Secondary schools teach programming and simple mechanics in the same lesson. Pupils write a short program, load it by cable, and watch a machine drive off, touch something and react. Teachers ask for a small wheeled teaching robot with a bumper, sold as a kit from a school catalogue and put together in the school workshop with hand tools and a bench vice.

It runs indoors on tables and smooth floors. It will hit walls and chair legs at full speed all day. The gearing should stay in sight while it runs, because it is part of the lesson. The battery cover must need a tool, and a teacher must be able to change cells without dismantling anything else. The kit is CE-marked, so its motors must not disturb other equipment.

| Target | Value |
|---|---|
| Volume | 2,000 kits a year |
| Size ready to run, leads included | at most 200 long, 150 wide, 125 mm high |
| Mass with cells | at most 420 g |
| Supply | 4.5 V from AA cells (IEC LR6) |
| Speed, level floor, fresh cells | at least 0.25 m/s |
| Turning | right round inside a lane 300 mm wide |
| Touch | felt from 1.5 N anywhere across the front; left, right and head-on told apart |
| Later add-ons | 50 g in all; distance sensor with two screws 37 mm apart across and 14 mm in height; line sensor at the front with two screws 48 mm apart |
| Price | about €80 in the catalogue, so about €32 to make |

The maker is a small teaching-equipment firm with a general workshop for sheet, bar, wood and printed parts and an electronics bench. It buys from the usual moulders, foundries, press shops, spring makers, circuit-board houses and component dealers.

## Design

## What the classroom asks of the drive

With add-ons the robot may weigh 420 + 50 = 470 g, or 4.6 N. Even if the wheels took all of it, each would carry 2.3 N. The hardest regular work is pushing the bumper in. At the 1.5 N limit each of two driven wheels of 51 mm needs 1.5 × 0.0255 / 2 = 0.019 N m.

A full-speed hit brings ½ × 0.47 × 0.31² = 0.023 J. The touch sensors must not be the parts that stop it.

## Turning, pace and touch

| Choice | Option | At the brief's limits | Result |
|---|---|---|---|
| Steering | steered front wheels | 90 mm wheelbase, 35° lock: sweeps over 400 mm | too wide for the lane |
| | four driven wheels | tyres scrub (friction 0.8, 80 mm wheelbase): 0.036 N m a side to spin | above the motors' rated 0.03 N m |
| | two driven wheels and a skid | spins on the spot, sweeps 234 mm | chosen |
| Reduction | 16:1, two stages | 500 rpm, 1.3 m/s | too fast for timed moves |
| | 64:1, three stages | 125 rpm, 0.33 m/s | chosen |
| | 256:1, four stages | 31 rpm, 0.08 m/s | too slow |
| Bumper | two separate flaps | a thin chair leg can pass between them | loses |
| | one floating crescent | no gap; slides and swings on one stem | chosen |

The cells lie ahead of the axle, so the nose needs a support. A swivel castor would need height that the 5 mm floor clearance doesn't give. A fixed acetal dome fits.

## Gearboxes that hold up the deck

A closed bought gearmotor would hide the gears. Each motor therefore sits in an open gearbox of two moulded halves, 42 mm high, which also serves as a pillar between base and deck. The rear stays open to view, and the outer plates are clear.

The motor sets the depth: 6.5 shaft, 25 can and 2 tail make 33.5 mm, and the gearbox is 34.7 mm deep. Two of them back to back span 70 mm.

The gearboxes are mirror images. One hand for both sides would save two moulds. Turned half round, though, its long end would reach x = 38.5 mm, inside the battery box, which starts at 14.2 mm.

## From motor to tyre

Each stage has 12 and 48 teeth, module 0.5, on 15 mm centres. The motor gives 4.9 mN m per A and idles at 0.06 A.

- **Rated:** (0.19 − 0.06) × 4.9 × 64 × 0.73 = 30 mN m at the wheel, at 89 rpm.
- **Stalled, both wheels held:** (0.54 − 0.06) × 4.9 × 64 × 0.73 = 110 mN m.
- **Push:** 2 × 0.03 / 0.0255 = 2.4 N rated, against 1.5 N asked. The tyres slip at about 2.7 N.
- **Last gear, stalled:** 0.11 / 0.012 = 9.2 N on a tooth. With a form factor of 0.35 that is 9.2 / (2.5 × 0.5 × 0.35) = 21 MPa, a third of acetal's yield of 65 MPa; slipping tyres keep it near 7 MPa in use.
- **Outer axle bearing:** 2.3 N at the tyre becomes 3.8 N, and the rated tooth force adds about 1 N. On 4 × 8.5 mm that is 0.14 MPa. At 120 rpm the bores are plain ABS, without bushes; their wear in all-day use is to be tested.

Wheel and output gear are pressed against two shoulders of the axle. The gear floats 0.5 mm between the gearbox halves, so press depth doesn't set the play.

## A bumper that knows its side

The crescent lies on the base. A 5.9 mm slot in its tongue runs on the skid's 5.6 mm stem. Two roller-lever microswitches, turned 35° outward, push it forward, so it needs no springs. A head-on hit slides it onto both rollers; a side hit swings it onto one.

At 0.5 N a lever, a head-on touch takes about 1 N. Over 5 mm the levers absorb about 0.005 J of the 0.023 J. Two 3 mm steel pins under the bumper then land on the base's edge and take the rest.

The stem holds the washer 0.6 mm above the bumper. Two sheets that are each 0.3 mm over thickness just use that up, so the depth of the skid's seat needs a tolerance that keeps the screw from clamping the bumper.

## Sheet, moulds and bar

Flat plates need no mould, which the price favours at 2,000 a year. Plywood is light, but screws driven into the upright's edge would split its plies. PVC takes them.

Solid PVC is heavy: a full base of 87 cm³ weighs 122 g. Base, deck and bumper are therefore pocketed 4.4 mm deep, which saves an estimated 75 g.

| Pieces | Material | Process | What it asks of the shape |
|---|---|---|---|
| Base, deck, bumper, upright | PVC, 6 mm | routed | round inner corners; relieved mortise |
| Gearbox plates and frames | ABS, clear for the plates | injection moulded | draft, thin even walls |
| Pinion, compound and output gears | acetal | injection moulded | sunk webs, short hubs |
| Wheel | clear ABS | injection moulded | two slides for the tyre's groove |
| Tyre | natural rubber | moulded | plain band |
| Axle, gear rods | stainless steel 303 | turned, knurled | stepped or plain rod |
| Skid | acetal | turned from hexagon bar | hexagon kept as key |
| Control board | FR4 | etched, soldered | — |

Bought: size 140 motors, microswitches, battery box with slide switch, nylon spacers, grooved pins, screws, terminal and plugs.

## Supply and leads

Three AA cells give 4.5 V. A MOSFET bridge that works from 2.7 V suits them down to 3.3 V when spent, but reversing both wheels at full speed then leaves it 3.3 − 1.5 × 0.6 = 2.4 V: programs must stop before they reverse. Both motors held draw 2 × 0.54 = 1.08 A, only just within the 1.1 A that the resettable fuse holds, so a long stall in a warm room may trip it; its size has to be checked for that heat. Each motor has a 100 nF capacitor against interference.

Four switch leads, four motor leads and two battery leads rise through one 40 × 6.5 mm slot in the deck.

## Building it and changing cells

1. Screw the upright to the base from below.
2. Build each gearbox on its outer plate, close it with the frame and motor, and press on the wheel. Screw both gearboxes to the base.
3. Fit switches, skid, bumper, washer and screw.
4. Tape down the battery case. Fit deck, board and plugs.
5. Insert the cells, then slide in the lid and screw it down.

The lid is 6.7 mm high and leaves through the 7 mm between upright and deck. The deck's front edge stays clear of its screw.

## Check against the brief

- **Volume:** not shown; routing 8,000 plates a year has to be timed. Leads, capacitors and board are soldered on the maker's electronics bench, and the rest is pressed, screwed or taped by hand and vice.
- **Size:** met; 174 × 134 mm, 83 mm to the plugs and about 111 mm over the lead loops, within 200 × 150 × 125 mm.
- **Mass:** met on paper; the pieces in solid PVC add up to about 380 g of the 420 g allowed, 50 g more than an estimate for flat plates of foamed PVC. Weigh the first one.
- **Supply:** met; 4.5 V.
- **Speed:** about 0.31 m/s calculated with 0.005 N m of drag a wheel; to be tested.
- **Lane:** met; 234 mm swept of 300 mm.
- **Touch:** about 1 N at the worst place, dead centre; to be tested, as are repeated full-speed hits and telling left, right (one switch) and head-on (both) apart.
- **Add-ons:** screw spacings met; the wheel loads above include the 50 g. The line sensor's fit is to be tested: it has 5 mm under the base, with the skid between its screws and reaching 2 mm ahead of their line. A straight board would hit it, so the skid must move or the board be notched.
- **Gearing in sight:** met, from the rear and from the side. From the rear the motor hides most of the last gear, so the wheels and the gearboxes' outer plates are clear ABS and this gear is white acetal. It is 24.7 mm across and lies within the tyre's 45 mm bore; about half of it, which the other gears leave free, shows from the side against the black frame. The clear parts' press fits have to be tested for cracks. The model draws the clear parts pale, not see-through.
- **Battery cover:** one screw holds it, as asked. Taking the lid out is to be tested: held level it has only 0.3 mm to spare, less than the leads under the deck need, so it must be tipped up at the front and the leads pushed aside, or clipped out of its way.
- **CE marking, and loading programs by cable:** to be tested; the cable's jack isn't in the model yet.
- **Price:** not costed; parts, nine moulds and labour must be added up against €32. Routed plates, timed turns without encoders and a bought battery box serve it.

Weak spots still open:

- Timed turns drift as the cells run down; programs need a trim value.
- Open gears collect fluff, and taking them out means pulling the wheel; brushing them from the rear is to be tried.
- The lead loops have no clips and can be snagged; clips must be added.
- The tail touches the floor at the foot of a ramp steeper than 5° (5 mm of clearance, 57 mm behind the axle); ask the buyer if ramps count.
- The bumper feels only what stands 11 to 17 mm above the floor; for higher rungs it needs a taller front.

design.py (build123d, millimetres) builds the pieces and their assembly, and ends with product, the parts list, where each made piece names the folder of its shop programs. Its other words: bodies: what moves as one, the first standing still; joins: how the copies of a body hold; joints: a tree, each at 0 in the pose drawn; holds_by: the pair that keeps a setting, or hand, or load; stops: copies that meet at the end of a range; couples: gears, screws, belts and cables; followers: pushed along until they touch; rolls: how it runs on the floor; cables: drawn only; order: each copy with the way it comes from, and how far; show: about six seconds of the product at work; along: threaded on before the wire is fixed; yearly: how many are made in a year; spec: the ratings, loads, sizes and flows of such a product; turn: leaves its place by turning; drives: what moves each axis; tools: tool points with their payload. Part 1 of 2:

FILE: design.py
"""Two-wheeled teaching robot with a bumper: x forward, y left, z up, origin on the floor under the axles."""

from math import acos, cos, degrees, dist, pi, radians, sin, tan

from build123d import *


RIGHT, LEFT = -1, 1
SIDES = (RIGHT, LEFT)
UP = (Align.CENTER, Align.CENTER, Align.MIN)
DOWN = (Align.CENTER, Align.CENTER, Align.MAX)


def polar(centre, radius, angle):
    return (centre[0] + radius * cos(radians(angle)), centre[1] + radius * sin(radians(angle)))


# Heights
SHEET = 6
BASE_Z = 5
BASE_TOP = BASE_Z + SHEET
GEARBOX_H = 42
DECK_Z = BASE_TOP + GEARBOX_H
DECK_TOP = DECK_Z + SHEET
AXLE_H = 14.5
AXLE_Z = BASE_TOP + AXLE_H

# Screw holes
SMALL_PILOT, SMALL_CLEAR = 1.7, 2.4  # tapping screw 2.2
LARGE_PILOT, LARGE_CLEAR = 2.3, 3.2  # tapping screw 2.9, and M3
SPARE_PILOT = 1.5  # for the optional sensors
SINK_D, SINK_DEPTH = 6.2, 2.6  # screw heads under the base

# Base
BASE_W, BASE_TAIL, BASE_NOSE = 120, -57, 103
END_R, NOSE_CORNER_R, HORN_R = 75, 10, 2
ARCH_REAR, ARCH_FRONT, ARCH_Y, ARCH_R = -29.3, 24.7, 41, 3
LINE_SENSOR_X, LINE_SENSOR_Y = 92.7, 24
LINE_SENSOR_HOLES = [(LINE_SENSOR_X, side * LINE_SENSOR_Y) for side in SIDES]
NOSE_CENTRE = (BASE_NOSE - END_R, 0)
WINDOW_L, WINDOW_W, WINDOW_R = 20, 10, 3  # the battery switch stands out through it into a pocket with room for a finger

POCKET_DEPTH, POCKET_R, RIM_W, SPINE_W, SCREW_PAD, SKID_PAD = 4.4, 3.3, 3.5, 3, 10, 17
BASE_RIB_XS, BASE_RIB_W = (-26, 1, 45), 2.5
TRAY_DEPTH, TRAY_ARMS = 4.4, ((47, 37), (36, 60))  # under the board
CHANNEL_W, CHANNEL_DEPTH, CHANNEL_ANGLE = 7, 4.4, 35  # under the bumper's band

# Deck
DECK_REAR, DECK_FRONT, DECK_W, DECK_CORNER_R = -52, 40.5, 77, 9
CABLE_SLOT_X, CABLE_SLOT_L, CABLE_SLOT_W = 25.5, 40, 6.5

# Upright
UPRIGHT_X, UPRIGHT_W, UPRIGHT_H = 62.7, 43, 35
NOTCH_W, NOTCH_FLOOR, NOTCH_R = 18.5, 13, 1.1
SONAR_HOLES = ((-18.5, 17), (18.5, 31))
# A tenon locates it, and two screws from below draw its shoulders down on the base
TENON_W, TENON_LEAD_IN, RELIEF_D, RELIEF_OUT = 22, 0.8, 2.2, 0.5
MORTISE_L, MORTISE_W = TENON_W + 0.1, SHEET + 0.4
UPRIGHT_SCREW_Y, UPRIGHT_PILOT_L = 16.5, 7.5
MORTISE_AT = (UPRIGHT_X + SHEET / 2, 0)

# Bumper
PIVOT_X = 89
BUMPER_CENTRE_X, BUMPER_R = 33.2, 84
BUMPER_W, ARM_W, ARM_END_X, ARM_END_R = 134, 10, 49, 4
SHOULDER_R, TONGUE_W, TONGUE_X, SCALLOP_R = 10, 20, 88.2, 9
SLOT_W, SLOT_L, SLOT_END_PLAY = 5.9, 12, 0.05
BUMPER_TRAVEL, BUMPER_SWING = 5, 5.5
WASHER_D, WASHER_T = 12, 0.8
# A pin under each roller lands on the base's edge before the lever bottoms, in a square hit and in a slanted one
STOP_D, STOP_L, STOP_SEAT_D, STOP_SEAT_L, STOP_ANGLE = 3, 8, 2.95, 4.5, 42
STOP_GROOVES, STOP_GROOVE_W = 3, 0.4  # grooved pin ISO 8741: the edges of its grooves stand out to 3.1 and bite into the drilled seat
STOP_PINS = [polar((NOSE_CENTRE[0] + BUMPER_TRAVEL, 0), END_R + STOP_D / 2, side * STOP_ANGLE) for side in SIDES]

# Skid: a dome on a hexagon that is keyed in the base; its stem guides the bumper and carries the washer clear of it
SKID_AF, DOME_D, DOME_H = 10, 9.6, 3
SKID_SEAT_L, SKID_SEAT_W, SKID_SEAT_R, SKID_SEAT_DEPTH = 13, SKID_AF + 0.2, 1.6, 2
STEM_D, STEM_HOLE, LIFT_PLAY = 5.6, 5.5, 0.6
STEM_L = 2 * SHEET - SKID_SEAT_DEPTH + LIFT_PLAY
SKID_Z = BASE_Z + SKID_SEAT_DEPTH
SKID_THREAD, SKID_THREAD_L, SKID_CORE_D, SKID_CORE_L = 3, 8, 2.5, 9.5

# Subminiature microswitch: x toward the roller, y toward the lever, origin between the holes
SWITCH_AT, SWITCH_ANGLE = (78, 33.5), 35
SWITCH_L, SWITCH_T, SWITCH_PITCH, SWITCH_HOLE = 19.8, 6.4, 9.5, 2.35
SWITCH_BACK, SWITCH_TOP, SWITCH_STEP = -2.3, 7.5, 6.6
TAG_XS, TAG_W, TAG_T, TAG_END = (-8, 0.8, 8), 1.2, 0.56, -7.4  # common, normally open, normally closed
LEVER_PIVOT, LEVER_ROOT = (-6.6, 6.8), (-6.6, 8.3)
LEVER_L, LEVER_W, LEVER_T, LEVER_ANGLE, LEVER_SWING = 17.4, 4, 0.3, 11, 16
ROLLER_D, ROLLER_W, ROLLER_PIN = 4.8, 3.2, 1.6
ROLLER_AT = polar(polar(LEVER_ROOT, 15.6, LEVER_ANGLE), 2.9, LEVER_ANGLE + 90)
PLUNGER_X = -3
SWITCH_SEAM_Y, SWITCH_SEAM_W, SWITCH_MARK_AT, SWITCH_MARK_D, SWITCH_RELIEF = 1.8, 0.4, (5.5, 4.6), 2.6, 0.2

# Gearbox: x forward and y up from the base, depths from the outer face inward
GEARBOX_Y, GEARBOX_DEPTH, GEARBOX_REAR, GEARBOX_FRONT = 35, 34.7, -38.5, 13
WALL, THIN_WALL, DRAFT, LEAD_IN, ROOT_R = 2, 1.5, 0.6, 0.3, 0.5  # outer plate; frame and wheel
LUG_HS, LUG_OUT, LUG_W, LUG_HOLE = (6, 22), 3, 5.5, 1.6
TIE_AT = (-19.3, 37.4)
ROD_D, ROD_L, ROD_FLOOR = 3, 32, 0.9
# The knurls, raised by 0.1, cut their own grooves and carry the torque; the plain sizes stretch a hub by 1 % at most
PRESS_BORE, SLIP_BORE, RUN_PLAY = 2.98, 3.1, 0.2
RUN_BORE = ROD_D + RUN_PLAY

# Three stages of 12 to 48 teeth, 64 to 1
MODULE, PINION_TEETH, WHEEL_TEETH, SHIFT, BACKLASH, PRESSURE_ANGLE = 0.5, 12, 48, 0.3, 0.1, 20
STAGE_RATIO = WHEEL_TEETH / PINION_TEETH
CENTRES = MODULE * (PINION_TEETH + WHEEL_TEETH) / 2
LAST_MESH, TRAIN_MESH = 100, 215
AXLE_AT = (0, AXLE_H)
SECOND_AT = polar(AXLE_AT, CENTRES, LAST_MESH)
FIRST_AT = polar(SECOND_AT, CENTRES, TRAIN_MESH)
MOTOR_AT = polar(FIRST_AT, CENTRES, TRAIN_MESH)
GEAR_W, GEAR_PINION_W, GEAR_RIM_D, GEAR_HUB_D, GEAR_RECESS = 2.5, 4.5, 19, 8.4, 0.6
COLLAR_D, COMPOUND_L = 4.8, 8  # the collar lengthens the bore, and bears on the spacer tube
OUTPUT_HUB_D, OUTPUT_L = 7, 8
PINION_W, PINION_BORE, PINION_NOSE_D, PINION_NOSE_L, PINION_FLOOR = 3.2, 1.98, 4.5, 2.3, 1
THRUST_D, THRUST_H, END_PLAY, GEAR_STEP = 5, 0.4, 0.1, 4
TUBE_D, TUBE_L, SPACER_BORE, TUBE_PLAY = 4.5, 15, 3.2, 0.2
FIRST_DEPTH = WALL + THRUST_H + END_PLAY
SECOND_DEPTH = FIRST_DEPTH + GEAR_STEP
OUTPUT_DEPTH = SECOND_DEPTH + GEAR_STEP
TUBE_START = COMPOUND_L + END_PLAY

# Can motor, size 140
MOTOR_D, MOTOR_L, MOTOR_CAP_L, MOTOR_DEPTH = 21, 25, 5, 7.6
MOTOR_SHAFT_D, MOTOR_SHAFT_L, MOTOR_NOSE_D, MOTOR_NOSE_L = 2, 6.5, 6.2, 1.6
MOTOR_TAIL_D, MOTOR_TAIL_L, MOTOR_FLAT = 10, 2, 4.2
MOTOR_CLOCK, MOTOR_TAG_Y, MOTOR_TAG_Z, MOTOR_TAG_R = 80, 2.5, -22, 14
PINION_DEPTH = MOTOR_DEPTH - MOTOR_SHAFT_L - PINION_FLOOR  # the shaft bottoms in it

# Inside of the gearbox plates
POSTS = ((102, 4), (215, 4), (328, 5.5))  # angle and length; two flank the first gear, and the long one ties into a screw boss
POST_R, POST_T, POST_LIP = 8.5, 1.8, 3
MOTOR_GRIP, MOTOR_PAD_D, TAIL_LEAD_IN = 0.04, 14, 0.6  # posts, tail hole and pad all press on the motor
BEARING_D, BEARING_L, PINION_HOLE = 7, 6.5, 5.5
SECOND_BOSS_D, GEAR_ROOM_R = 6.5, 12.7
SHOE_D, SHOE_BORE = 8, 5
JOIN_SCREWS = ((-13.8, 4.7), (-33.8, 29))
JOIN_DEPTH, JOIN_BOSS_D, CUP_D, CUP_BORE = MOTOR_DEPTH + POST_LIP, 5, 8, 5.2
ROD_BOSS_D, ROD_BOSS_H, ROD_SEAT_L = 6, 6.5, 3
FOOT_W, FOOT_H, FOOT_L, FOOT_HOLE_Z = 5.8, 7.5, 7.8, 4.9
PLATE_FOOT_X, FRAME_FOOT_X, DECK_FOOT_XS = 7, -3, (-30, 4)
KEY_X, KEY_L, KEY_H, KEY_PLAY = -26, 10, 4, 0.4
SKIRT_DEPTH, SKIRT_H = 15.5, 20.2
PORT_H, PORT_W, PORT_DEPTH = 25.5, 6, 6
PLATE_FOOT_Y = GEARBOX_Y - FOOT_HOLE_Z
FRAME_FOOT_Y = GEARBOX_Y - GEARBOX_DEPTH + FOOT_HOLE_Z

# Wheel
WHEEL_Y, WHEEL_D, WHEEL_W, WHEEL_EDGE_R, RIM_DRAFT = 59.5, 48, 14, 0.8, 1
HUB_D, HUB_L, RIB_COUNT, RIB_T, RIB_H, RIM_T = 7, 9, 6, 1.2, 6, 1.2
GROOVE_D = 47  # the tyre lies in it
TYRE_D, TYRE_W, TYRE_EDGE_R = 2 * AXLE_Z, 8, 0.5
TYRE_BORE = 45  # stretched by 4 % in the groove; drawn as moulded
TYRE_Y = WHEEL_Y - WHEEL_W / 2

# Axle: wheel and output gear are pressed against its two shoulders, and the wheel's knurl passes free through the bearing
AXLE_D, JOURNAL_L = 4, 5.5
AXLE_BORE = AXLE_D + RUN_PLAY
AXLE_PLAY_OUT, AXLE_PLAY_IN = 0.2, 0.3  # the output gear floats between the plate's shoe and the frame's bearing
GEAR_SHOULDER = WHEEL_Y - GEARBOX_Y + OUTPUT_DEPTH
AXLE_L = GEAR_SHOULDER + OUTPUT_L + JOURNAL_L
WHEEL_KNURL, GEAR_KNURL, ROD_KNURL = (1.5, HUB_L - 2), (GEAR_SHOULDER + 2, GEAR_SHOULDER + OUTPUT_L - 1), (0.4, WALL)  # from the outer end
INNER_BEARING_H = GEARBOX_DEPTH - OUTPUT_DEPTH - OUTPUT_L - AXLE_PLAY_IN

# Battery box for three AA cells (IEC LR6), lying across the robot; its lid and cells come out between deck and upright
BOX_X, BOX_L, BOX_W, BOX_H = 38.2, 48, 67, 19
BOX_SEAM, BOX_WALL, BOX_R, BOX_EDGE_R = 12.3, 1.2, 2.5, 1.5
LATCH_X, LATCH_Z, LATCH_W, LATCH_H = 8.7, 16, 5.2, 2.4
LID_SCREW_Y, LID_WELL_D, LID_WELL_FLOOR = 28.4, 4.8, 16
CELL_D, CELL_L, CELL_PITCH, CELL_Z = 14.3, 50.3, 15, 8.5
CELL_ROOM = (-31.3, 23.5)
CONTACT_T, CONTACT_W, DIMPLE_H, SPRING_H = 0.4, 10, 0.5, 3.2
GUARD_PITCH, GUARD_T, GUARD_OUT = 7.4, 1, 1.1
POWER_AT, POWER_TRAVEL, KNOB_W, POWER_TAG_X = (-11, 28), 3, 3, 3
LEAD_EXIT_X, LEAD_EXIT_W, LEAD_EXIT_H = -15, 4.6, 3
WINDOW_AT = (BOX_X + POWER_AT[0], POWER_AT[1])

# Control board, origin at its middle
BOARD_X, BOARD_L, BOARD_W, BOARD_T = -13.5, 51, 71, 1.6
SPACER_D, SPACER_L = 6, 4
BOARD_Z = DECK_TOP + SPACER_L
BOARD_TOP = BOARD_Z + BOARD_T
BOARD_HOLES = [(x, y) for x in (-22, 22) for y in (-23, 23)]
PAD_PITCH, PAD_HOLE, PIN_HOLE = 5.08, 1.2, 1
PAD_XS = [(k - 4.5) * PAD_PITCH for k in range(10)]
OUTER_ROW = 32.6
INNER_ROW = OUTER_ROW - PAD_PITCH
SENSOR_PINS = [(x, -y) for x in PAD_XS[6:8] for y in (OUTER_ROW, INNER_ROW)]
MOTOR_PINS = [(x, INNER_ROW) for x in PAD_XS[2:6]]
HEADER_PINS = SENSOR_PINS + MOTOR_PINS
SPARE_PADS = [(x, s * y) for x in PAD_XS for s in SIDES for y in (OUTER_ROW, INNER_ROW) if (x, s * y) not in HEADER_PINS]
SPARE_PADS += [(x, PAD_PITCH - INNER_ROW) for x in PAD_XS[1:3]]
TERMINAL_AT, TERMINAL_PITCH, TERMINAL_HOLE = (19.5, -12.7), 5, 1.3
TERMINAL_L, TERMINAL_W, TERMINAL_H, TERMINAL_KNEE, TERMINAL_ENTRY = 9, 10.6, 12.8, 7.5, 4
CAGE_W, CAGE_H, CAGE_Z, TERMINAL_SCREW_D = 3.4, 5.5, 1, 3.2
TERMINAL_PINS = [(TERMINAL_AT[0], TERMINAL_AT[1] + k * TERMINAL_PITCH / 2) for k in (-1, 1)]  # minus, plus
PIN_W, PIN_H, HEADER_H, PLUG_W, PLUG_H, PLUG_GRIP = 0.64, 8.5, 2.5, 2.5, 16, 0.04
WIRE_D = 1.2


def switch_plane(side):
    """The middle plane of a microswitch; the left one lies on its other face."""
    along = (-sin(radians(SWITCH_ANGLE)), side * cos(radians(SWITCH_ANGLE)), 0)
    return Plane((SWITCH_AT[0], side * SWITCH_AT[1], BASE_TOP + SWITCH_T / 2), x_dir=along, z_dir=(0, 0, -side))


def on_switch(side, x, y):
    return tuple(switch_plane(side).from_local_coords((x, y, 0)))


SWITCH_SCREWS = [on_switch(side, k * SWITCH_PITCH / 2, 0)[:2] for side in SIDES for k in (-1, 1)]
BASE_SCREWS = [(x, side * y) for side in SIDES for x, y in ((PLATE_FOOT_X, PLATE_FOOT_Y), (FRAME_FOOT_X, FRAME_FOOT_Y))]
UPRIGHT_SCREWS = [(MORTISE_AT[0], side * UPRIGHT_SCREW_Y) for side in SIDES]
DECK_SCREWS = [(x, side * FRAME_FOOT_Y) for side in SIDES for x in DECK_FOOT_XS]
KEY_SLOTS = [(KEY_X, side * (GEARBOX_Y - WALL / 2)) for side in SIDES]
BOARD_SCREWS = [(BOARD_X + x, y) for x, y in BOARD_HOLES]
BUMPER_INNER_R = dist(on_switch(LEFT, *ROLLER_AT)[:2], (BUMPER_CENTRE_X, 0)) + ROLLER_D / 2  # both rollers touch it


def corners(sketch, test):
    return [v for v in sketch.vertices() if test(v.X, abs(v.Y))]


def near(a, b):
    return abs(a - b) < 0.01


# ---------------------------------------------------------------- chassis


def cutter_corners(sketch):
    """The corners of pockets that a cutter leaves round."""
    return [v for face in sketch.faces() for v in face.vertices() if sum(face.is_inside(polar((v.X, v.Y), 0.1, 10 + 45 * k)) for k in range(8)) < 4]


def base_pockets():
    """The pockets under the base: a rim, a spine, cross ribs and a pad round each hole stay."""
    switch_rear, switch_y = min(x for x, _ in SWITCH_SCREWS) - RIM_W, min(abs(y) for _, y in SWITCH_SCREWS) - RIM_W
    rim_pads = [  # from x, to x, inner edge
        (ARCH_REAR, ARCH_FRONT + RIM_W, ARCH_Y - RIM_W),
        (KEY_X - KEY_L / 2 - RIM_W, KEY_X + KEY_L / 2 + RIM_W, GEARBOX_Y - WALL - RIM_W),
        (BASE_RIB_XS[1], PLATE_FOOT_X + SCREW_PAD / 2, PLATE_FOOT_Y - SCREW_PAD / 2),
        (switch_rear, BASE_NOSE, switch_y),
        (LINE_SENSOR_X - RIM_W, BASE_NOSE, LINE_SENSOR_Y - RIM_W)]
    spine_pads = [  # from x, to x, width
        (BASE_TAIL, BASE_NOSE, SPINE_W),
        *((x - BASE_RIB_W / 2, x + BASE_RIB_W / 2, BASE_W) for x in BASE_RIB_XS),
        (FRAME_FOOT_X - SCREW_PAD / 2, BASE_RIB_XS[1] + BASE_RIB_W / 2, 2 * FRAME_FOOT_Y + SCREW_PAD),
        (MORTISE_AT[0] - SCREW_PAD / 2, MORTISE_AT[0] + SCREW_PAD / 2, UPRIGHT_W),
        (UPRIGHT_X + SHEET, switch_rear, BASE_W),
        (PIVOT_X - SKID_PAD / 2, BASE_NOSE, SKID_PAD)]
    with BuildSketch() as pockets:
        with Locations(((BASE_NOSE + BASE_TAIL) / 2, 0)):
            SlotOverall(BASE_NOSE - BASE_TAIL - 2 * RIM_W, 2 * (END_R - RIM_W))
        Rectangle(4 * BASE_NOSE, BASE_W - 2 * RIM_W, mode=Mode.INTERSECT)
        for start, end, inner in rim_pads:
            with Locations([((start + end) / 2, side * (inner + BASE_W / 2)) for side in SIDES]):
                Rectangle(end - start, BASE_W, mode=Mode.SUBTRACT)
        for start, end, width in spine_pads:
            with Locations(((start + end) / 2, 0)):
                Rectangle(end - start, width, mode=Mode.SUBTRACT)
    return rounded(pockets.sketch)


def rounded(pockets):
    return Sketch([face.fillet_2d(POCKET_R, cutter_corners(face)) for face in pockets.faces()])


def deck_tray():
    """The pocket under the board: the deck's screws keep their pads."""
    with BuildSketch() as tray:
        with Locations((BOARD_X, 0)):
            for length, width in TRAY_ARMS:
                Rectangle(length, width)
        for x in DECK_FOOT_XS:
            with Locations((x + (SCREW_PAD if x > BOARD_X else -SCREW_PAD) / 2, 0)):
                Rectangle(2 * SCREW_PAD, 2 * FRAME_FOOT_Y + SCREW_PAD, mode=Mode.SUBTRACT)
    return rounded(tray.sketch)


def bumper_channel():
    middle = (BUMPER_R + BUMPER_INNER_R) / 2
    with BuildSketch() as channel:
        with BuildLine(mode=Mode.PRIVATE) as path:
            CenterArc((BUMPER_CENTRE_X - PIVOT_X, 0), middle, -CHANNEL_ANGLE, 2 * CHANNEL_ANGLE)
        SlotArc(path.edge(), CHANNEL_W)
    return channel.sketch


def skid_seat():
    with BuildSketch() as seat:
        with Locations((PIVOT_X, 0)):
            RectangleRounded(SKID_SEAT_L, SKID_SEAT_W, SKID_SEAT_R)
    return seat.sketch


def make_base():
    with BuildPart() as base:
        with BuildSketch() as plan:
            with Locations(((BASE_NOSE + BASE_TAIL) / 2, 0)):
                SlotOverall(BASE_NOSE - BASE_TAIL, 2 * END_R)
            Rectangle(4 * BASE_NOSE, BASE_W, mode=Mode.INTERSECT)
            with Locations([((ARCH_REAR + ARCH_FRONT) / 2, side * (ARCH_Y + BASE_W / 4)) for side in SIDES]):
                RectangleRounded(ARCH_FRONT - ARCH_REAR, BASE_W / 2, ARCH_R, mode=Mode.SUBTRACT)
            fillet(corners(plan, lambda x, y: x > UPRIGHT_X and near(y, BASE_W / 2)), NOSE_CORNER_R)
            fillet(corners(plan, lambda x, y: near(x, ARCH_REAR) and y > ARCH_Y + 2 * ARCH_R), HORN_R)
            with Locations(WINDOW_AT):
                RectangleRounded(WINDOW_L, WINDOW_W, WINDOW_R, mode=Mode.SUBTRACT)
            with Locations(MORTISE_AT):
                Rectangle(MORTISE_W, MORTISE_L, mode=Mode.SUBTRACT)
                with GridLocations(MORTISE_W - RELIEF_D + 2 * RELIEF_OUT, MORTISE_L - RELIEF_D + 2 * RELIEF_OUT, 2, 2):
                    Circle(RELIEF_D / 2, mode=Mode.SUBTRACT)
            with Locations(KEY_SLOTS):
                SlotCenterToCenter(KEY_L, WALL + KEY_PLAY, mode=Mode.SUBTRACT)
        extrude(amount=SHEET)
        with Locations(SWITCH_SCREWS):
            Hole(SMALL_PILOT / 2)
        with Locations(LINE_SENSOR_HOLES):
            Hole(SPARE_PILOT / 2)
        with Locations([Location((x, y, 0), (180, 0, 0)) for x, y in BASE_SCREWS + UPRIGHT_SCREWS]):
            CounterBoreHole(LARGE_CLEAR / 2, SINK_D / 2, SINK_DEPTH)
        with Locations((PIVOT_X, 0)):
            Hole(STEM_HOLE / 2)
        extrude(skid_seat(), SKID_SEAT_DEPTH, dir=(0, 0, 1), mode=Mode.SUBTRACT)
        extrude(base_pockets(), POCKET_DEPTH, dir=(0, 0, 1), mode=Mode.SUBTRACT)
    return base.part


def make_deck():
    with BuildPart() as deck:
        with BuildSketch() as plan:
            with Locations((DECK_FRONT - END_R, 0)):
                Circle(END_R)
            with Locations((DECK_REAR + END_R, 0)):
                Circle(END_R, mode=Mode.INTERSECT)
            Rectangle(2 * END_R, DECK_W, mode=Mode.INTERSECT)
            fillet(corners(plan, lambda x, y: near(y, DECK_W / 2)), DECK_CORNER_R)
            with Locations((CABLE_SLOT_X, 0)):
                SlotOverall(CABLE_SLOT_L, CABLE_SLOT_W, rotation=90, mode=Mode.SUBTRACT)
        extrude(amount=SHEET)
        with BuildSketch(Plane.XY.offset(SHEET)):
            add(deck_tray())
        extrude(amount=-TRAY_DEPTH, mode=Mode.SUBTRACT)
        with Locations([(x, y, SHEET) for x, y in DECK_SCREWS]):
            CounterBoreHole(LARGE_CLEAR / 2, SINK_D / 2, SINK_DEPTH)
        with Locations(BOARD_SCREWS):
            Hole(SMALL_PILOT / 2)
    return deck.part


def make_bumper():
    """Origin on the screw, with the bumper fully forward."""
    centre, arm_end = (BUMPER_CENTRE_X - PIVOT_X, 0), ARM_END_X - PIVOT_X
    inside = BUMPER_W / 2 - ARM_W
    with BuildSketch() as bay:
        with Locations(centre):
            Circle(BUMPER_INNER_R)
        Rectangle(4 * BUMPER_R, 2 * inside, mode=Mode.INTERSECT)
    with BuildPart() as bumper:
        with BuildSketch() as plan:
            with Locations(centre):
                Circle(BUMPER_R)
            with Locations((arm_end, 0)):
                Rectangle(BUMPER_R, BUMPER_W, align=(Align.MIN, Align.CENTER), mode=Mode.INTERSECT)
            add(bay.sketch, mode=Mode.SUBTRACT)
            with Locations((TONGUE_X - PIVOT_X, 0)):
                Circle(TONGUE_W / 2)
                Rectangle(TONGUE_W, TONGUE_W, align=(Align.MIN, Align.CENTER))
            fillet(corners(plan, lambda x, y: x > arm_end + 1 and (near(y, inside) or near(y, BUMPER_W / 2))), SHOULDER_R)
            fillet(corners(plan, lambda x, y: x > TONGUE_W / 2 and near(y, TONGUE_W / 2)), SCALLOP_R)
            fillet(corners(plan, lambda x, y: near(x, arm_end)), ARM_END_R)
            with Locations(((SLOT_L - STEM_D) / 2 - SLOT_END_PLAY, 0)):
                SlotOverall(SLOT_L, SLOT_W, mode=Mode.SUBTRACT)
        extrude(amount=SHEET)
        extrude(bumper_channel(), CHANNEL_DEPTH, dir=(0, 0, 1), mode=Mode.SUBTRACT)
        with Locations([Location((x - PIVOT_X, y, 0), (180, 0, 0)) for x, y in STOP_PINS]):
            Hole(STOP_SEAT_D / 2, STOP_SEAT_L)
    return bumper.part


def make_upright():
    """Lies flat: x across the robot, y up from the base."""
    foot = (Align.CENTER, Align.MIN)
    with BuildPart() as upright:
        with BuildSketch() as outline:
            Rectangle(UPRIGHT_W, UPRIGHT_H, align=foot)
            Rectangle(TENON_W, 2 * SHEET)
            chamfer(outline.vertices().group_by(Axis.Y)[0], TENON_LEAD_IN)
            with Locations((0, NOTCH_FLOOR)):
                RectangleRounded(NOTCH_W, UPRIGHT_H, NOTCH_R, align=foot, mode=Mode.SUBTRACT)
            with Locations([(side * TENON_W / 2, -RELIEF_D / 2) for side in SIDES]):
                Circle(RELIEF_D / 2, mode=Mode.SUBTRACT)
        extrude(amount=SHEET)
        with Locations(SONAR_HOLES):
            Hole(SPARE_PILOT / 2)
        with Locations([Location((side * UPRIGHT_SCREW_Y, 0, SHEET / 2), (90, 0, 0)) for side in SIDES]):
            Hole(LARGE_PILOT / 2, UPRIGHT_PILOT_L)
    return upright.part


def make_skid():
    """Origin on the face that bears in the base."""
    rim = DOME_H - SKID_Z
    with BuildPart() as skid:
        with BuildSketch(Plane.XZ):
            with BuildLine():
                Polyline((DOME_D / 2, rim), (STEM_D / 2, rim), (STEM_D / 2, STEM_L - LEAD_IN), (STEM_D / 2 - LEAD_IN, STEM_L), (0, STEM_L), (0, -SKID_Z))
                TangentArc((0, -SKID_Z), (DOME_D / 2, rim), tangent=(1, 0))
            make_face()
        revolve(axis=Axis.Z)
        with BuildSketch():
            RegularPolygon(SKID_AF / 2, 6, major_radius=False)
        extrude(amount=rim)
        with Locations((0, 0, STEM_L)):
            Hole(SKID_THREAD / 2, SKID_THREAD_L)
            Hole(SKID_CORE_D / 2, SKID_CORE_L)
    return skid.part


# ---------------------------------------------------------------- gearbox


def mouth(bore):
    """The chamfer of a bore in a face that looks up."""
    return Solid.make_cone(bore / 2, bore / 2 + LEAD_IN, LEAD_IN, Plane.XY.offset(-LEAD_IN))


def drafted(diameter, height):
    """A round boss or core, with draft from its root."""
    return Solid.make_cone(diameter / 2, diameter / 2 - height * tan(radians(DRAFT)), height)


def rooted(diameter, height):
    """A drafted boss with a fillet at its root."""
    with BuildPart() as boss:
        Cylinder(diameter / 2 + 2 * ROOT_R, ROOT_R, align=DOWN)
        add(drafted(diameter, height))
        fillet(roots(boss, 0).sort_by(SortBy.RADIUS)[0], ROOT_R)
    return boss.part


def cored(bore, depth):
    """A cored hole that widens upward from its nominal size, with a chamfered mouth."""
    top = bore + 2 * depth * tan(radians(DRAFT))
    return Solid.make_cone(bore / 2, top / 2, depth) + Pos(0, 0, depth) * mouth(top)


def roots(builder, level):
    """The edges round what was last set on the face at that level."""
    return builder.edges(Select.LAST).filter_by(lambda e: all(near((e @ t).Z, level) for t in (0, 0.5, 1)))


def foot_hole(x, top):
    """The pilot hole of a screw from the deck (top) or from the base."""
    return Plane((x, GEARBOX_H if top else 0, FOOT_HOLE_Z), x_dir=(1, 0, 0), z_dir=(0, -1 if top else 1, 0))


def make_left_plate():
    """The outer plate: z runs inward from its flat face."""
    with BuildPart() as plate:
        with BuildSketch():
            with Locations((GEARBOX_REAR, 0)):
                Rectangle(GEARBOX_FRONT - GEARBOX_REAR, GEARBOX_H, align=Align.MIN)
            with Locations([(GEARBOX_REAR, h) for h in LUG_HS]):
                SlotCenterToCenter(2 * LUG_OUT, LUG_W)
            with Locations((KEY_X, 0)):
                RectangleRounded(KEY_L, 2 * KEY_H, 1)
        extrude(amount=WALL)
        # three stepped posts grip the motor's can and bear on its front face
        with BuildSketch(Plane.XY.offset(WALL)):
            for angle, length in POSTS:
                with Locations(Location(polar(MOTOR_AT, POST_R, angle), angle)):
                    Rectangle(length, POST_T, align=(Align.MIN, Align.CENTER))
        extrude(amount=JOIN_DEPTH - WALL, taper=DRAFT)
        fillet(roots(plate, WALL), ROOT_R)
        with Locations((*MOTOR_AT, MOTOR_DEPTH)):
            Cylinder((MOTOR_D - MOTOR_GRIP) / 2, POST_LIP, align=UP, mode=Mode.SUBTRACT)
        with Locations((*MOTOR_AT, JOIN_DEPTH)):
            add(mouth(MOTOR_D - MOTOR_GRIP), mode=Mode.SUBTRACT)
        # foot for a screw from the base
        with BuildSketch(Plane.XY.offset(WALL)):
            with Locations((PLATE_FOOT_X, FOOT_H / 2)):
                Rectangle(FOOT_W, FOOT_H)
        extrude(amount=FOOT_L - WALL, taper=DRAFT)
        with Locations(foot_hole(PLATE_FOOT_X, False)):
            Cylinder(LARGE_PILOT / 2, FOOT_H, align=UP, mode=Mode.SUBTRACT)
        # bosses for the screws from the frame
        with Locations([(x, y, WALL) for x, y in JOIN_SCREWS]):
            add(rooted(JOIN_BOSS_D, JOIN_DEPTH - WALL))
            add(cored(SMALL_PILOT - 0.1, JOIN_DEPTH - WALL), mode=Mode.SUBTRACT)
        # the second gear's boss, cut back where the first gear passes, with a blind seat for its rod
        with BuildSketch(Plane.XY.offset(WALL)):
            with Locations(SECOND_AT):
                Circle(SECOND_BOSS_D / 2)
            with Locations(FIRST_AT):
                Circle(GEAR_ROOM_R, mode=Mode.SUBTRACT)
        extrude(amount=SECOND_DEPTH - END_PLAY - WALL, taper=DRAFT)
        with Locations((*SECOND_AT, SECOND_DEPTH - END_PLAY)):
            Hole(PRESS_BORE / 2, SECOND_DEPTH - END_PLAY - ROD_FLOOR)
            add(mouth(PRESS_BORE), mode=Mode.SUBTRACT)
        # seats of the other two rods
        with Locations([(x, y, WALL + THRUST_H) for x, y in (FIRST_AT, TIE_AT)]):
            Cylinder(THRUST_D / 2, THRUST_H, align=DOWN)
            Hole(PRESS_BORE / 2)
            add(mouth(PRESS_BORE), mode=Mode.SUBTRACT)
        # the axle's bearing, and a half-round shoe for the output gear's thrust
        with Locations(Location((*AXLE_AT, 0), (180, 0, 0))):
            add(drafted(BEARING_D, BEARING_L))
            fillet(roots(plate, 0).filter_by(GeomType.CIRCLE), 2 * ROOT_R)
            add(cored(AXLE_BORE, BEARING_L), mode=Mode.SUBTRACT)
        with Locations((*AXLE_AT, WALL)):
            Hole(AXLE_BORE / 2)
            add(mouth(AXLE_BORE), mode=Mode.SUBTRACT)
        with BuildSketch(Plane.XY.offset(WALL)):
            with Locations(Location(AXLE_AT, LAST_MESH)):
                Circle(SHOE_D / 2)
                Circle(SHOE_BORE / 2, mode=Mode.SUBTRACT)
                Rectangle(SHOE_D, 2 * SHOE_D, align=(Align.MIN, Align.CENTER), mode=Mode.SUBTRACT)
        extrude(amount=OUTPUT_DEPTH - AXLE_PLAY_OUT - WALL, taper=DRAFT)
        with Locations(MOTOR_AT):
            Hole(PINION_HOLE / 2)
        with Locations([(GEARBOX_REAR - LUG_OUT, h) for h in LUG_HS]):
            Hole(LUG_HOLE / 2)
    return plate.part


def make_right_plate():
    with BuildPart() as plate:
        add(mirror(make_left_plate(), Plane.XZ, mode=Mode.PRIVATE))
    return plate.part


def cable_port():
    """The opening for the motor leads in the frame's front corner."""
    with BuildPart() as port:
        with BuildSketch():
            with Locations((GEARBOX_FRONT, PORT_H)):
                Rectangle(3 * WALL, PORT_W)
        extrude(amount=PORT_DEPTH, taper=3)
    return port.part


def cup_bore():
    """The well that a joining screw's head sinks into."""
    return drafted(CUP_BORE, GEARBOX_DEPTH - JOIN_DEPTH - WALL)


def bearing_relief():
    """The wider bore behind the axle's inner bearing."""
    return drafted(RUN_BORE + 2 * RUN_PLAY, INNER_BEARING_H - JOURNAL_L)


def make_right_frame():
    """The inner half of a gearbox, with its front wall: z runs outward from the robot's middle."""
    rod_tops = [(at, GEARBOX_DEPTH - (depth + TUBE_START + TUBE_L + TUBE_PLAY)) for at, depth in ((FIRST_AT, FIRST_DEPTH), (SECOND_AT, SECOND_DEPTH))]
    pad_top = GEARBOX_DEPTH - MOTOR_DEPTH - MOTOR_L + MOTOR_GRIP
    feet = [(FRAME_FOOT_X, False)] + [(x, True) for x in DECK_FOOT_XS]
    with BuildPart() as frame:
        with BuildSketch():
            with Locations((GEARBOX_REAR, 0)):
                Rectangle(GEARBOX_FRONT - GEARBOX_REAR, GEARBOX_H, align=Align.MIN)
        extrude(amount=THIN_WALL)
        # a pad presses the motor onto the plate's posts; the flat of its hole clocks the motor and takes its torque
        with Locations((*MOTOR_AT, 0)):
            Cylinder(MOTOR_PAD_D / 2, pad_top, align=UP)
        with BuildSketch(Plane(Location((*MOTOR_AT, pad_top - TAIL_LEAD_IN), MOTOR_CLOCK))):
            add(motor_tail(-MOTOR_GRIP))
        extrude(amount=-pad_top, mode=Mode.SUBTRACT)
        with BuildSketch(Plane(Location((*MOTOR_AT, pad_top), MOTOR_CLOCK))):
            add(motor_tail(2 * TAIL_LEAD_IN - MOTOR_GRIP))
        extrude(amount=-TAIL_LEAD_IN, taper=45, mode=Mode.SUBTRACT)
        # front wall, cut back where the output gear passes
        with BuildSketch(Plane.XY.offset(THIN_WALL)):
            with Locations((GEARBOX_FRONT - THIN_WALL / 2, GEARBOX_H / 2)):
                Rectangle(THIN_WALL, GEARBOX_H)
        extrude(amount=GEARBOX_DEPTH - THIN_WALL - WALL - END_PLAY, taper=DRAFT)
        with BuildSketch(Plane.XY.offset(GEARBOX_DEPTH - SKIRT_DEPTH)):
            with Locations((GEARBOX_FRONT, 0)):
                Rectangle(4 * THIN_WALL, 2 * SKIRT_H)
        extrude(amount=SKIRT_DEPTH, taper=-DRAFT, mode=Mode.SUBTRACT)
        add(cable_port(), mode=Mode.SUBTRACT)
        # feet for the screws from base and deck
        with BuildSketch(Plane.XY.offset(THIN_WALL)):
            with Locations([(x, GEARBOX_H - FOOT_H / 2 if top else FOOT_H / 2) for x, top in feet]):
                Rectangle(FOOT_W, FOOT_H)
        extrude(amount=FOOT_L - THIN_WALL, taper=DRAFT)
        with Locations([foot_hole(x, top) for x, top in feet]):
            Cylinder(LARGE_PILOT / 2, FOOT_H, align=UP, mode=Mode.SUBTRACT)
        # cups for the joining screws
        with Locations(JOIN_SCREWS):
            add(drafted(CUP_D, GEARBOX_DEPTH - JOIN_DEPTH))
            fillet(roots(frame, THIN_WALL).filter_by(GeomType.CIRCLE), ROOT_R)
            add(cup_bore(), mode=Mode.SUBTRACT)
            Hole(SMALL_CLEAR / 2)
        # rod seats and the axle's inner bearing
        for at, top in rod_tops + [(TIE_AT, ROD_BOSS_H), (AXLE_AT, INNER_BEARING_H)]:
            with Locations(at):
                add(drafted(ROD_BOSS_D, top))
                fillet(roots(frame, THIN_WALL).filter_by(GeomType.CIRCLE), ROOT_R)
        for at, top in rod_tops + [(TIE_AT, ROD_BOSS_H)]:
            with Locations((*at, THIN_WALL)):
                Cylinder(SLIP_BORE / 2, ROD_SEAT_L, align=UP, mode=Mode.SUBTRACT)
            with Locations((*at, THIN_WALL + ROD_SEAT_L)):
                add(cored(SLIP_BORE, top - THIN_WALL - ROD_SEAT_L), mode=Mode.SUBTRACT)
        with Locations(AXLE_AT):
            add(bearing_relief(), mode=Mode.SUBTRACT)
        with Locations((*AXLE_AT, INNER_BEARING_H - JOURNAL_L)):
            add(cored(RUN_BORE, JOURNAL_L), mode=Mode.SUBTRACT)
    return frame.part


def make_left_frame():
    with BuildPart() as frame:
        add(mirror(make_right_frame(), Plane.XZ, mode=Mode.PRIVATE))
    return frame.part


def gear_outline(teeth, shift):
    """Involute teeth, the first on +x."""
    pitch_r = MODULE * teeth / 2
    base_r = pitch_r * cos(radians(PRESSURE_ANGLE))
    tip_r, root_r = pitch_r + MODULE * (1 + shift), pitch_r - MODULE * (1.25 - shift)
    thickness = MODULE * (pi / 2 + 2 * shift * tan(radians(PRESSURE_ANGLE))) - BACKLASH / 2

    def involute(r):
        angle = acos(min(base_r / r, 1))
        return tan(angle) - angle

    def flank(r, middle, way):
        return polar((0, 0), r, middle + way * degrees(thickness / (2 * pitch_r) + involute(pitch_r) - involute(r)))

    round_r = root_r + MODULE / 4  # the round root ends where the mate's tip reaches
    start_r, step = max(base_r, round_r), 360 / teeth
    radii = (start_r, (start_r + tip_r) / 2, tip_r)
    with BuildSketch() as outline:
        with BuildLine():
            for middle in (k * step for k in range(teeth)):
                for way in (-1, 1):
                    ThreePointArc([flank(r, middle, way) for r in radii])
                    if round_r < start_r:
                        Line(flank(round_r, middle, way), flank(start_r, middle, way))
                Line(flank(tip_r, middle, -1), flank(tip_r, middle, 1))
                ThreePointArc(flank(round_r, middle, 1), polar((0, 0), root_r, middle + step / 2), flank(round_r, middle + step, -1))
        make_face()
    return outline.sketch


def gear_wheel():
    """48 teeth on a rim, with the web in the middle."""
    with BuildPart() as wheel:
        extrude(gear_outline(WHEEL_TEETH, -SHIFT), GEAR_W, dir=(0, 0, 1))
        with BuildSketch(Plane.XY, Plane.XY.offset(GEAR_W - GEAR_RECESS)):
            Circle(GEAR_RIM_D / 2)
            Circle(GEAR_HUB_D / 2, mode=Mode.SUBTRACT)
        extrude(amount=GEAR_RECESS, mode=Mode.SUBTRACT)
        fillet([e for level in (GEAR_RECESS, GEAR_W - GEAR_RECESS) for e in roots(wheel, level)], ROOT_R)
    return wheel.part


def make_compound_gear():
    with BuildPart() as gear:
        add(gear_wheel())
        extrude(gear_outline(PINION_TEETH, SHIFT), GEAR_W + GEAR_PINION_W, dir=(0, 0, 1))
        Cylinder(COLLAR_D / 2, COMPOUND_L, align=UP)
        Hole(RUN_BORE / 2)
        add(mouth(RUN_BORE), rotation=(180, 0, 0), mode=Mode.SUBTRACT)
    return gear.part


def make_output_gear():
    with BuildPart() as gear:
        add(gear_wheel())
        add(drafted(OUTPUT_HUB_D, OUTPUT_L))
        Hole(PRESS_BORE / 2)
        add(mouth(PRESS_BORE), rotation=(180, 0, 0), mode=Mode.SUBTRACT)
    return gear.part


def make_pinion():
    """Closed at its nose, so that the shaft bottoms in it."""
    length = PINION_NOSE_L + PINION_W
    with BuildPart() as pinion:
        with BuildSketch(Plane.XY.offset(PINION_NOSE_L)):
            add(gear_outline(PINION_TEETH, SHIFT))
        extrude(amount=PINION_W, dir=(0, 0, 1))
        with Locations(Location((0, 0, PINION_NOSE_L), (180, 0, 0))):
            add(drafted(PINION_NOSE_D, PINION_NOSE_L))
        with Locations((0, 0, length)):
            Hole(PINION_BORE / 2, length - PINION_FLOOR)
            add(mouth(PINION_BORE), mode=Mode.SUBTRACT)
    return pinion.part


def rod(diameter, length):
    with BuildPart() as pin:
        Cylinder(diameter / 2, length, align=UP)
        chamfer(pin.edges().filter_by(GeomType.CIRCLE), LEAD_IN)
    return pin.part


def make_axle():
    """Knurled under the wheel and under the output gear; z runs inward from the outer end."""
    with BuildPart() as axle:
        add(rod(ROD_D, AXLE_L))
        with Locations((0, 0, HUB_L)):
            Cylinder(AXLE_D / 2, GEAR_SHOULDER - HUB_L, align=UP)
    return axle.part


def make_gear_rod():
    """Knurled where it is pressed into the outer plate; its other end lies in the frame."""
    return rod(ROD_D, ROD_L)


def make_wheel():
    """A cup, closed on the outside, with a groove for the tyre: z runs inward from its face."""
    band, inside = (WHEEL_W - TYRE_W) / 2, GROOVE_D / 2 - RIM_T
    face_r, floor_r = WHEEL_D / 2 - band * tan(radians(RIM_DRAFT)), inside - (WHEEL_W - THIN_WALL) * tan(radians(DRAFT))
    with BuildPart() as wheel:
        with BuildSketch(Plane.XZ) as section:
            Polygon((0, 0), (face_r, 0), (WHEEL_D / 2, band), (GROOVE_D / 2, band), (GROOVE_D / 2, band + TYRE_W), (WHEEL_D / 2, band + TYRE_W),
                    (WHEEL_D / 2, WHEEL_W), (inside, WHEEL_W), (floor_r, THIN_WALL), (0, THIN_WALL), align=None)
            fillet(corners(section, lambda r, z: r > 0 and near(z, 0)), WHEEL_EDGE_R)
        revolve(axis=Axis.Z)
        add(drafted(HUB_D, HUB_L))
        fillet(wheel.edges().filter_by(lambda e: e.geom_type == GeomType.CIRCLE and near(e.arc_center.Z, THIN_WALL)), ROOT_R)
        for k in range(RIB_COUNT // 2):
            with BuildSketch(Plane.XY.offset(THIN_WALL)):
                Rectangle(GROOVE_D - RIM_T, RIB_T, rotation=k * 360 / RIB_COUNT)
            extrude(amount=RIB_H, taper=RIM_DRAFT)
        with Locations((0, 0, HUB_L)):
            Hole(PRESS_BORE / 2)
            add(mouth(PRESS_BORE), mode=Mode.SUBTRACT)
    return wheel.part


def make_tyre():
    """A rubber band that is stretched into the wheel's groove."""
    with BuildPart() as tyre:
        Cylinder(TYRE_D / 2, TYRE_W)
        fillet(tyre.edges().filter_by(GeomType.CIRCLE), TYRE_EDGE_R)
        Hole(TYRE_BORE / 2)
    return tyre.part


# ---------------------------------------------------------------- motor: shaft along +z from the front face, tags toward +x


def motor_tail(play=0):
    """The rear boss, whose flat keeps the motor from turning."""
    with BuildSketch() as tail:
        Circle((MOTOR_TAIL_D + play) / 2)
        with Locations((MOTOR_FLAT + play / 2, 0)):
            Rectangle(MOTOR_TAIL_D, MOTOR_TAIL_D, align=(Align.MIN, Align.CENTER), mode=Mode.SUBTRACT)
    return tail.sketch


def make_motor_stator():
    with BuildPart() as can:
        Cylinder(MOTOR_D / 2, MOTOR_L - MOTOR_CAP_L, align=DOWN)
        fillet(can.edges().filter_by(GeomType.CIRCLE).sort_by(Axis.Z)[-1], 0.6)
        Cylinder(MOTOR_NOSE_D / 2, MOTOR_NOSE_L, align=UP)
        Hole(MOTOR_SHAFT_D / 2 + 0.02)
    return can.part


def make_motor_end_cap():
    with BuildPart() as cap:
        with Locations((0, 0, -MOTOR_L)):
            Cylinder(MOTOR_D / 2, MOTOR_CAP_L, align=UP)
            Box(MOTOR_D / 2 + 0.5, 8, MOTOR_CAP_L, align=(Align.MIN, Align.CENTER, Align.MIN))
        with BuildSketch(Plane.XY.offset(-MOTOR_L)):
            add(motor_tail())
        extrude(amount=-MOTOR_TAIL_L)
        Hole(MOTOR_SHAFT_D / 2 + 0.02)
    return cap.part


def make_motor_rotor():
    with BuildPart() as shaft:
        with Locations((0, 0, MOTOR_SHAFT_L)):
            Cylinder(MOTOR_SHAFT_D / 2, MOTOR_SHAFT_L + MOTOR_L + 1, align=DOWN)
        chamfer(shaft.edges().filter_by(GeomType.CIRCLE), 0.2)
    return shaft.part


def make_motor_tag():
    with BuildPart() as tag:
        with Locations((MOTOR_TAG_R, 0, MOTOR_TAG_Z)):
            Box(MOTOR_TAG_R - MOTOR_D / 2 - 0.5, 2, 0.3, align=(Align.MAX, Align.CENTER, Align.MIN))
    return tag.part


def make_capacitor():
    """A ceramic disc with its leads on the motor's tags."""
    with BuildPart() as capacitor:
        with Locations((MOTOR_TAG_R + 4, 0, MOTOR_TAG_Z - 0.25)):
            Cylinder(3, 2)
            fillet(capacitor.edges().filter_by(GeomType.CIRCLE), 0.6)
            with Locations([(-3.5, side * MOTOR_TAG_Y) for side in SIDES]):
                Box(5.4, 0.5, 0.5)
    return capacitor.part


# ---------------------------------------------------------------- microswitch


def make_switch_body():
    with BuildPart() as body:
        with BuildSketch():
            Polygon((-SWITCH_L / 2, SWITCH_BACK), (SWITCH_L / 2, SWITCH_BACK), (SWITCH_L / 2, SWITCH_STEP), (0, SWITCH_STEP),
                    (-1, SWITCH_TOP), (-SWITCH_L / 2, SWITCH_TOP), align=None)
        extrude(amount=SWITCH_T / 2, both=True)
        fillet([e for e in body.edges().filter_by(Axis.Z) if abs(e.center().X) > SWITCH_PITCH], 0.4)
        with GridLocations(SWITCH_PITCH, 0, 2, 1):
            Hole(SWITCH_HOLE / 2)
            with Locations((0, SWITCH_BACK - 0.4)):
                Box(0.8, 0.8, LEVER_W)
        with Locations(LEVER_PIVOT):
            Box(1.8, 2, LEVER_W + 0.1, mode=Mode.SUBTRACT)
            Cylinder(0.53, LEVER_W + 1.2, mode=Mode.SUBTRACT)
        with Locations((PLUNGER_X, SWITCH_TOP)):
            Box(2.8, 4, 3, mode=Mode.SUBTRACT)
        # the cover's seam at each end; on each face a round mark and the hole of the lever's hinge
        with Locations([(side * SWITCH_L / 2, SWITCH_SEAM_Y) for side in SIDES]):
            Box(2 * SWITCH_RELIEF, SWITCH_SEAM_W, SWITCH_T, mode=Mode.SUBTRACT)
        for at, diameter in ((SWITCH_MARK_AT, SWITCH_MARK_D), (LEVER_PIVOT, 1)):
            with Locations([(*at, side * SWITCH_T / 2) for side in SIDES]):
                Cylinder(diameter / 2, 2 * SWITCH_RELIEF, mode=Mode.SUBTRACT)
    return body.part


def make_switch_tag():
    with BuildPart() as tag:
        with Locations((0, SWITCH_BACK)):
            Box(TAG_T, SWITCH_BACK - TAG_END, TAG_W, align=(Align.CENTER, Align.MAX, Align.CENTER))
            Box(TAG_T, 0.8, 2 * TAG_W, align=(Align.CENTER, Align.MAX, Align.CENTER))
        chamfer(tag.edges().filter_by(Axis.X).group_by(Axis.Y)[0], 0.3)
    return tag.part


def make_switch_lever():
    strip = (Align.MIN, Align.MAX, Align.CENTER)
    with BuildPart() as lever:
        with Locations(LEVER_PIVOT):
            Cylinder(0.5, LEVER_W + 1.1)
            Box(LEVER_T, LEVER_ROOT[1] - LEVER_PIVOT[1], LEVER_W, align=(Align.MIN, Align.MIN, Align.CENTER))
        with Locations(Location((*LEVER_ROOT, 0), LEVER_ANGLE)):
            with Locations((0, LEVER_T / 2)):
                Box(LEVER_L, LEVER_T, LEVER_W, align=strip)
        # two cheeks and a rivet carry the roller
        with BuildSketch(Plane.XY.offset(LEVER_W / 2 - LEVER_T), Plane.XY.offset(-LEVER_W / 2)):
            with Locations(Location(ROLLER_AT, LEVER_ANGLE)):
                Circle(1.7)
                Rectangle(3.4, 2.9, align=(Align.CENTER, Align.MAX))
        extrude(amount=LEVER_T)
        with Locations(ROLLER_AT):
            Cylinder(ROLLER_PIN / 2, LEVER_W + 0.6)
    return lever.part


def make_switch_roller():
    with BuildPart() as roller:
        with Locations(ROLLER_AT):
            Cylinder(ROLLER_D / 2, ROLLER_W)
            Hole(ROLLER_PIN / 2)
    return roller.part


def make_switch_plunger():
    with BuildPart() as plunger:
        with Locations(Location((*LEVER_ROOT, 0), LEVER_ANGLE)):
            with Locations((PLUNGER_X - LEVER_ROOT[0] - 0.2, -LEVER_T / 2)):
                Box(1.4, 1.5, 2.6, align=(Align.CENTER, Align.MAX, Align.CENTER))
    return plunger.part

# ---------------------------------------------------------------- battery box: origin in the middle of its underside


def make_battery_case():
    near_end, far_end = CELL_ROOM
    inner_l, inner_w = BOX_L - 2 * BOX_WALL, BOX_W - 2 * BOX_WALL
    with BuildPart() as case:
        with BuildSketch():
            RectangleRounded(BOX_L, BOX_W, BOX_R)
        extrude(amount=BOX_SEAM)
        fillet(case.edges().group_by(Axis.Z)[0], BOX_WALL / 2)
        chamfer(case.edges().group_by(Axis.Z)[-1], 0.25)
        with BuildSketch(Plane.XY.offset(BOX_WALL)):
            RectangleRounded(inner_l, inner_w, BOX_R - BOX_WALL)
        extrude(amount=BOX_SEAM, mode=Mode.SUBTRACT)
        # saddles for the cells, and the walls that hold the contacts
        with Locations([(0, y, BOX_WALL) for y in (-17, 9)]):
            Box(inner_l, BOX_WALL, 4, align=UP)
        with Locations([(k * CELL_PITCH, -4, CELL_Z) for k in (-1, 0, 1)]):
            Cylinder(CELL_D / 2, 40, rotation=(90, 0, 0), mode=Mode.SUBTRACT)
        with Locations([(0, y, BOX_WALL) for y in (near_end - 0.5, far_end + 0.5)]):
            Box(inner_l - 3, 1, CELL_Z + CONTACT_W / 2 - BOX_WALL, align=UP)
        # ribs beside each plus contact keep a reversed cell off it
        guard_y = CONTACT_T + GUARD_OUT / 2
        with Locations([(side * CELL_PITCH, far_end - guard_y, BOX_WALL) for side in SIDES] + [(0, near_end + guard_y, BOX_WALL)]):
            with GridLocations(GUARD_PITCH, 0, 2, 1):
                Box(GUARD_T, GUARD_OUT, BOX_SEAM - BOX_WALL, align=UP)
        # two hooks reach into the lid's windows
        with Locations([(side * LATCH_X, near_end, CELL_Z) for side in SIDES]):
            Box(LATCH_W - 1.2, 1, LATCH_Z + 0.5 - CELL_Z, align=(Align.CENTER, Align.MAX, Align.MIN))
            with Locations((0, -1, LATCH_Z + 0.5 - CELL_Z)):
                Box(LATCH_W - 1.2, 0.6, 0.5 + LATCH_H / 2, align=(Align.CENTER, Align.MAX, Align.MAX))
        with Locations((0, LID_SCREW_Y, BOX_WALL)):
            Cylinder(2.5, LID_WELL_FLOOR - 2 * BOX_WALL, align=UP)
        with Locations((0, LID_SCREW_Y, LID_WELL_FLOOR)):
            Hole(SMALL_PILOT / 2, 9)
        with Locations((*POWER_AT, 0)):
            Box(KNOB_W + POWER_TRAVEL, KNOB_W + 0.2, BOX_WALL, align=UP, mode=Mode.SUBTRACT)
    return case.part


def make_battery_lid():
    with BuildPart() as lid:
        with BuildSketch(Plane.XY.offset(BOX_SEAM)):
            RectangleRounded(BOX_L, BOX_W, BOX_R)
        extrude(amount=BOX_H - BOX_SEAM)
        fillet(lid.edges().group_by(Axis.Z)[-1], BOX_EDGE_R)
        with BuildSketch(Plane.XY.offset(BOX_SEAM)):
            RectangleRounded(BOX_L - 2 * BOX_WALL, BOX_W - 2 * BOX_WALL, BOX_R - BOX_WALL)
        extrude(amount=BOX_H - BOX_SEAM - BOX_WALL, mode=Mode.SUBTRACT)
        with Locations([(side * LATCH_X, -BOX_W / 2, LATCH_Z) for side in SIDES]):
            Box(LATCH_W, 2 * BOX_WALL, LATCH_H, mode=Mode.SUBTRACT)
        with Locations((0, LID_SCREW_Y, BOX_H)):
            Cylinder(LID_WELL_D / 2 + 0.8, BOX_H - LID_WELL_FLOOR + BOX_WALL, align=DOWN)
            CounterBoreHole(SMALL_CLEAR / 2, LID_WELL_D / 2, BOX_H - LID_WELL_FLOOR)
        with Locations((LEAD_EXIT_X, BOX_W / 2, BOX_SEAM)):
            Box(LEAD_EXIT_W, 3 * BOX_WALL, LEAD_EXIT_H, align=UP, mode=Mode.SUBTRACT)
        # thumb grip
        with Locations((0, -18, BOX_H)):
            with GridLocations(0, 1.6, 1, 4):
                Box(8, 0.6, 0.4, mode=Mode.SUBTRACT)
    return lid.part


def contact(length, spring_x=None, dimple_x=None):
    """A plate that faces +z, with a conical spring for a cell's minus end or a dimple for its plus end."""
    with BuildPart() as plate:
        Box(length, CONTACT_W, CONTACT_T, align=UP)
        if spring_x is not None:
            with Locations((spring_x, 0, CONTACT_T)):
                Cone(3.8, 2.3, SPRING_H, align=UP)
                Cone(3.3, 1.8, SPRING_H, align=UP, mode=Mode.SUBTRACT)
        if dimple_x is not None:
            with Locations((dimple_x, 0, CONTACT_T)):
                Cone(2.5, 2, DIMPLE_H, align=UP)
    return plate.part


def make_link_contact():
    return contact(CELL_PITCH + CONTACT_W, -CELL_PITCH / 2, CELL_PITCH / 2)


def make_minus_contact():
    return contact(CONTACT_W, spring_x=0)


def make_plus_contact():
    return contact(CONTACT_W, dimple_x=0)


def make_power_switch():
    with BuildPart() as switch:
        Box(11, 5, 5, align=UP)
        Box(KNOB_W + POWER_TRAVEL + 2, KNOB_W + 1.1, 1.6, align=UP, mode=Mode.SUBTRACT)
        with Locations([(side * POWER_TAG_X, 0, 5) for side in SIDES]):
            Box(0.5, 1.5, 2.5, align=UP)
    return switch.part


def make_power_knob():
    with BuildPart() as knob:
        Box(KNOB_W + 2, KNOB_W + 1, 1.5, align=UP)
        Box(KNOB_W, KNOB_W, BOX_WALL + 3, align=DOWN)
    return knob.part


def make_cell():
    with BuildPart() as cell:
        Cylinder(CELL_D / 2, CELL_L - 1.2, align=UP)
        chamfer(cell.edges().filter_by(GeomType.CIRCLE), 0.4)
        Cylinder(2.55, CELL_L, align=UP)
    return cell.part


# ---------------------------------------------------------------- board and plugs


def make_board():
    with BuildPart() as board:
        Box(BOARD_L, BOARD_W, BOARD_T, align=UP)
        for points, hole in ((BOARD_HOLES, SMALL_CLEAR), (SPARE_PADS, PAD_HOLE), (HEADER_PINS, PIN_HOLE), (TERMINAL_PINS, TERMINAL_HOLE)):
            with Locations(points):
                Hole(hole / 2)
    return board.part


def make_terminal_block():
    """Two ways at 5 mm; the wires come in from +x."""
    half = TERMINAL_L / 2
    with BuildPart() as block:
        with BuildSketch(Plane.XZ):
            Polygon((-half, 0), (half, 0), (half, TERMINAL_KNEE), (half - 1.5, TERMINAL_H), (-half, TERMINAL_H), align=None)
        extrude(amount=TERMINAL_W / 2, both=True)
        with GridLocations(0, TERMINAL_PITCH, 1, 2):
            Hole(TERMINAL_HOLE / 2)
            with Locations((0, 0, CAGE_Z)):
                Box(CAGE_W, CAGE_W, CAGE_H, align=UP, mode=Mode.SUBTRACT)
                Cylinder(TERMINAL_SCREW_D / 2 + 0.2, TERMINAL_H, align=UP, mode=Mode.SUBTRACT)
            with Locations((half, 0, TERMINAL_ENTRY)):
                Box(TERMINAL_L, CAGE_W, 4.6, mode=Mode.SUBTRACT)
            with Locations((1.2 - half, 0, TERMINAL_H)):
                Hole(0.7, 4)
    return block.part


def make_terminal_clamp():
    with BuildPart() as clamp:
        with Locations((0, 0, CAGE_Z)):
            Box(CAGE_W, CAGE_W, CAGE_H, align=UP)
            Cylinder(TERMINAL_SCREW_D / 2, CAGE_H + 2.5, align=UP)
            Cylinder(TERMINAL_HOLE / 2 - 0.1, CAGE_Z + BOARD_T + 1.2, align=DOWN)
        with Locations((0, 0, CAGE_Z + CAGE_H + 2.5)):
            Box(0.6, CAGE_W, 1.4, mode=Mode.SUBTRACT)
        with Locations((0, 0, TERMINAL_ENTRY)):
            Cylinder(1.1, CAGE_W, rotation=(0, 90, 0), mode=Mode.SUBTRACT)
    return clamp.part


def make_header_pin():
    """One way of a 2.54 header; origin on the board."""
    with BuildPart() as header:
        Box(PLUG_W, PLUG_W, HEADER_H, align=UP)
        chamfer(header.edges().filter_by(Axis.Z), 0.4)
        with Locations((0, 0, PIN_H)):
            Box(PIN_W, PIN_W, PIN_H + BOARD_T + 1.2, align=DOWN)
    return header.part
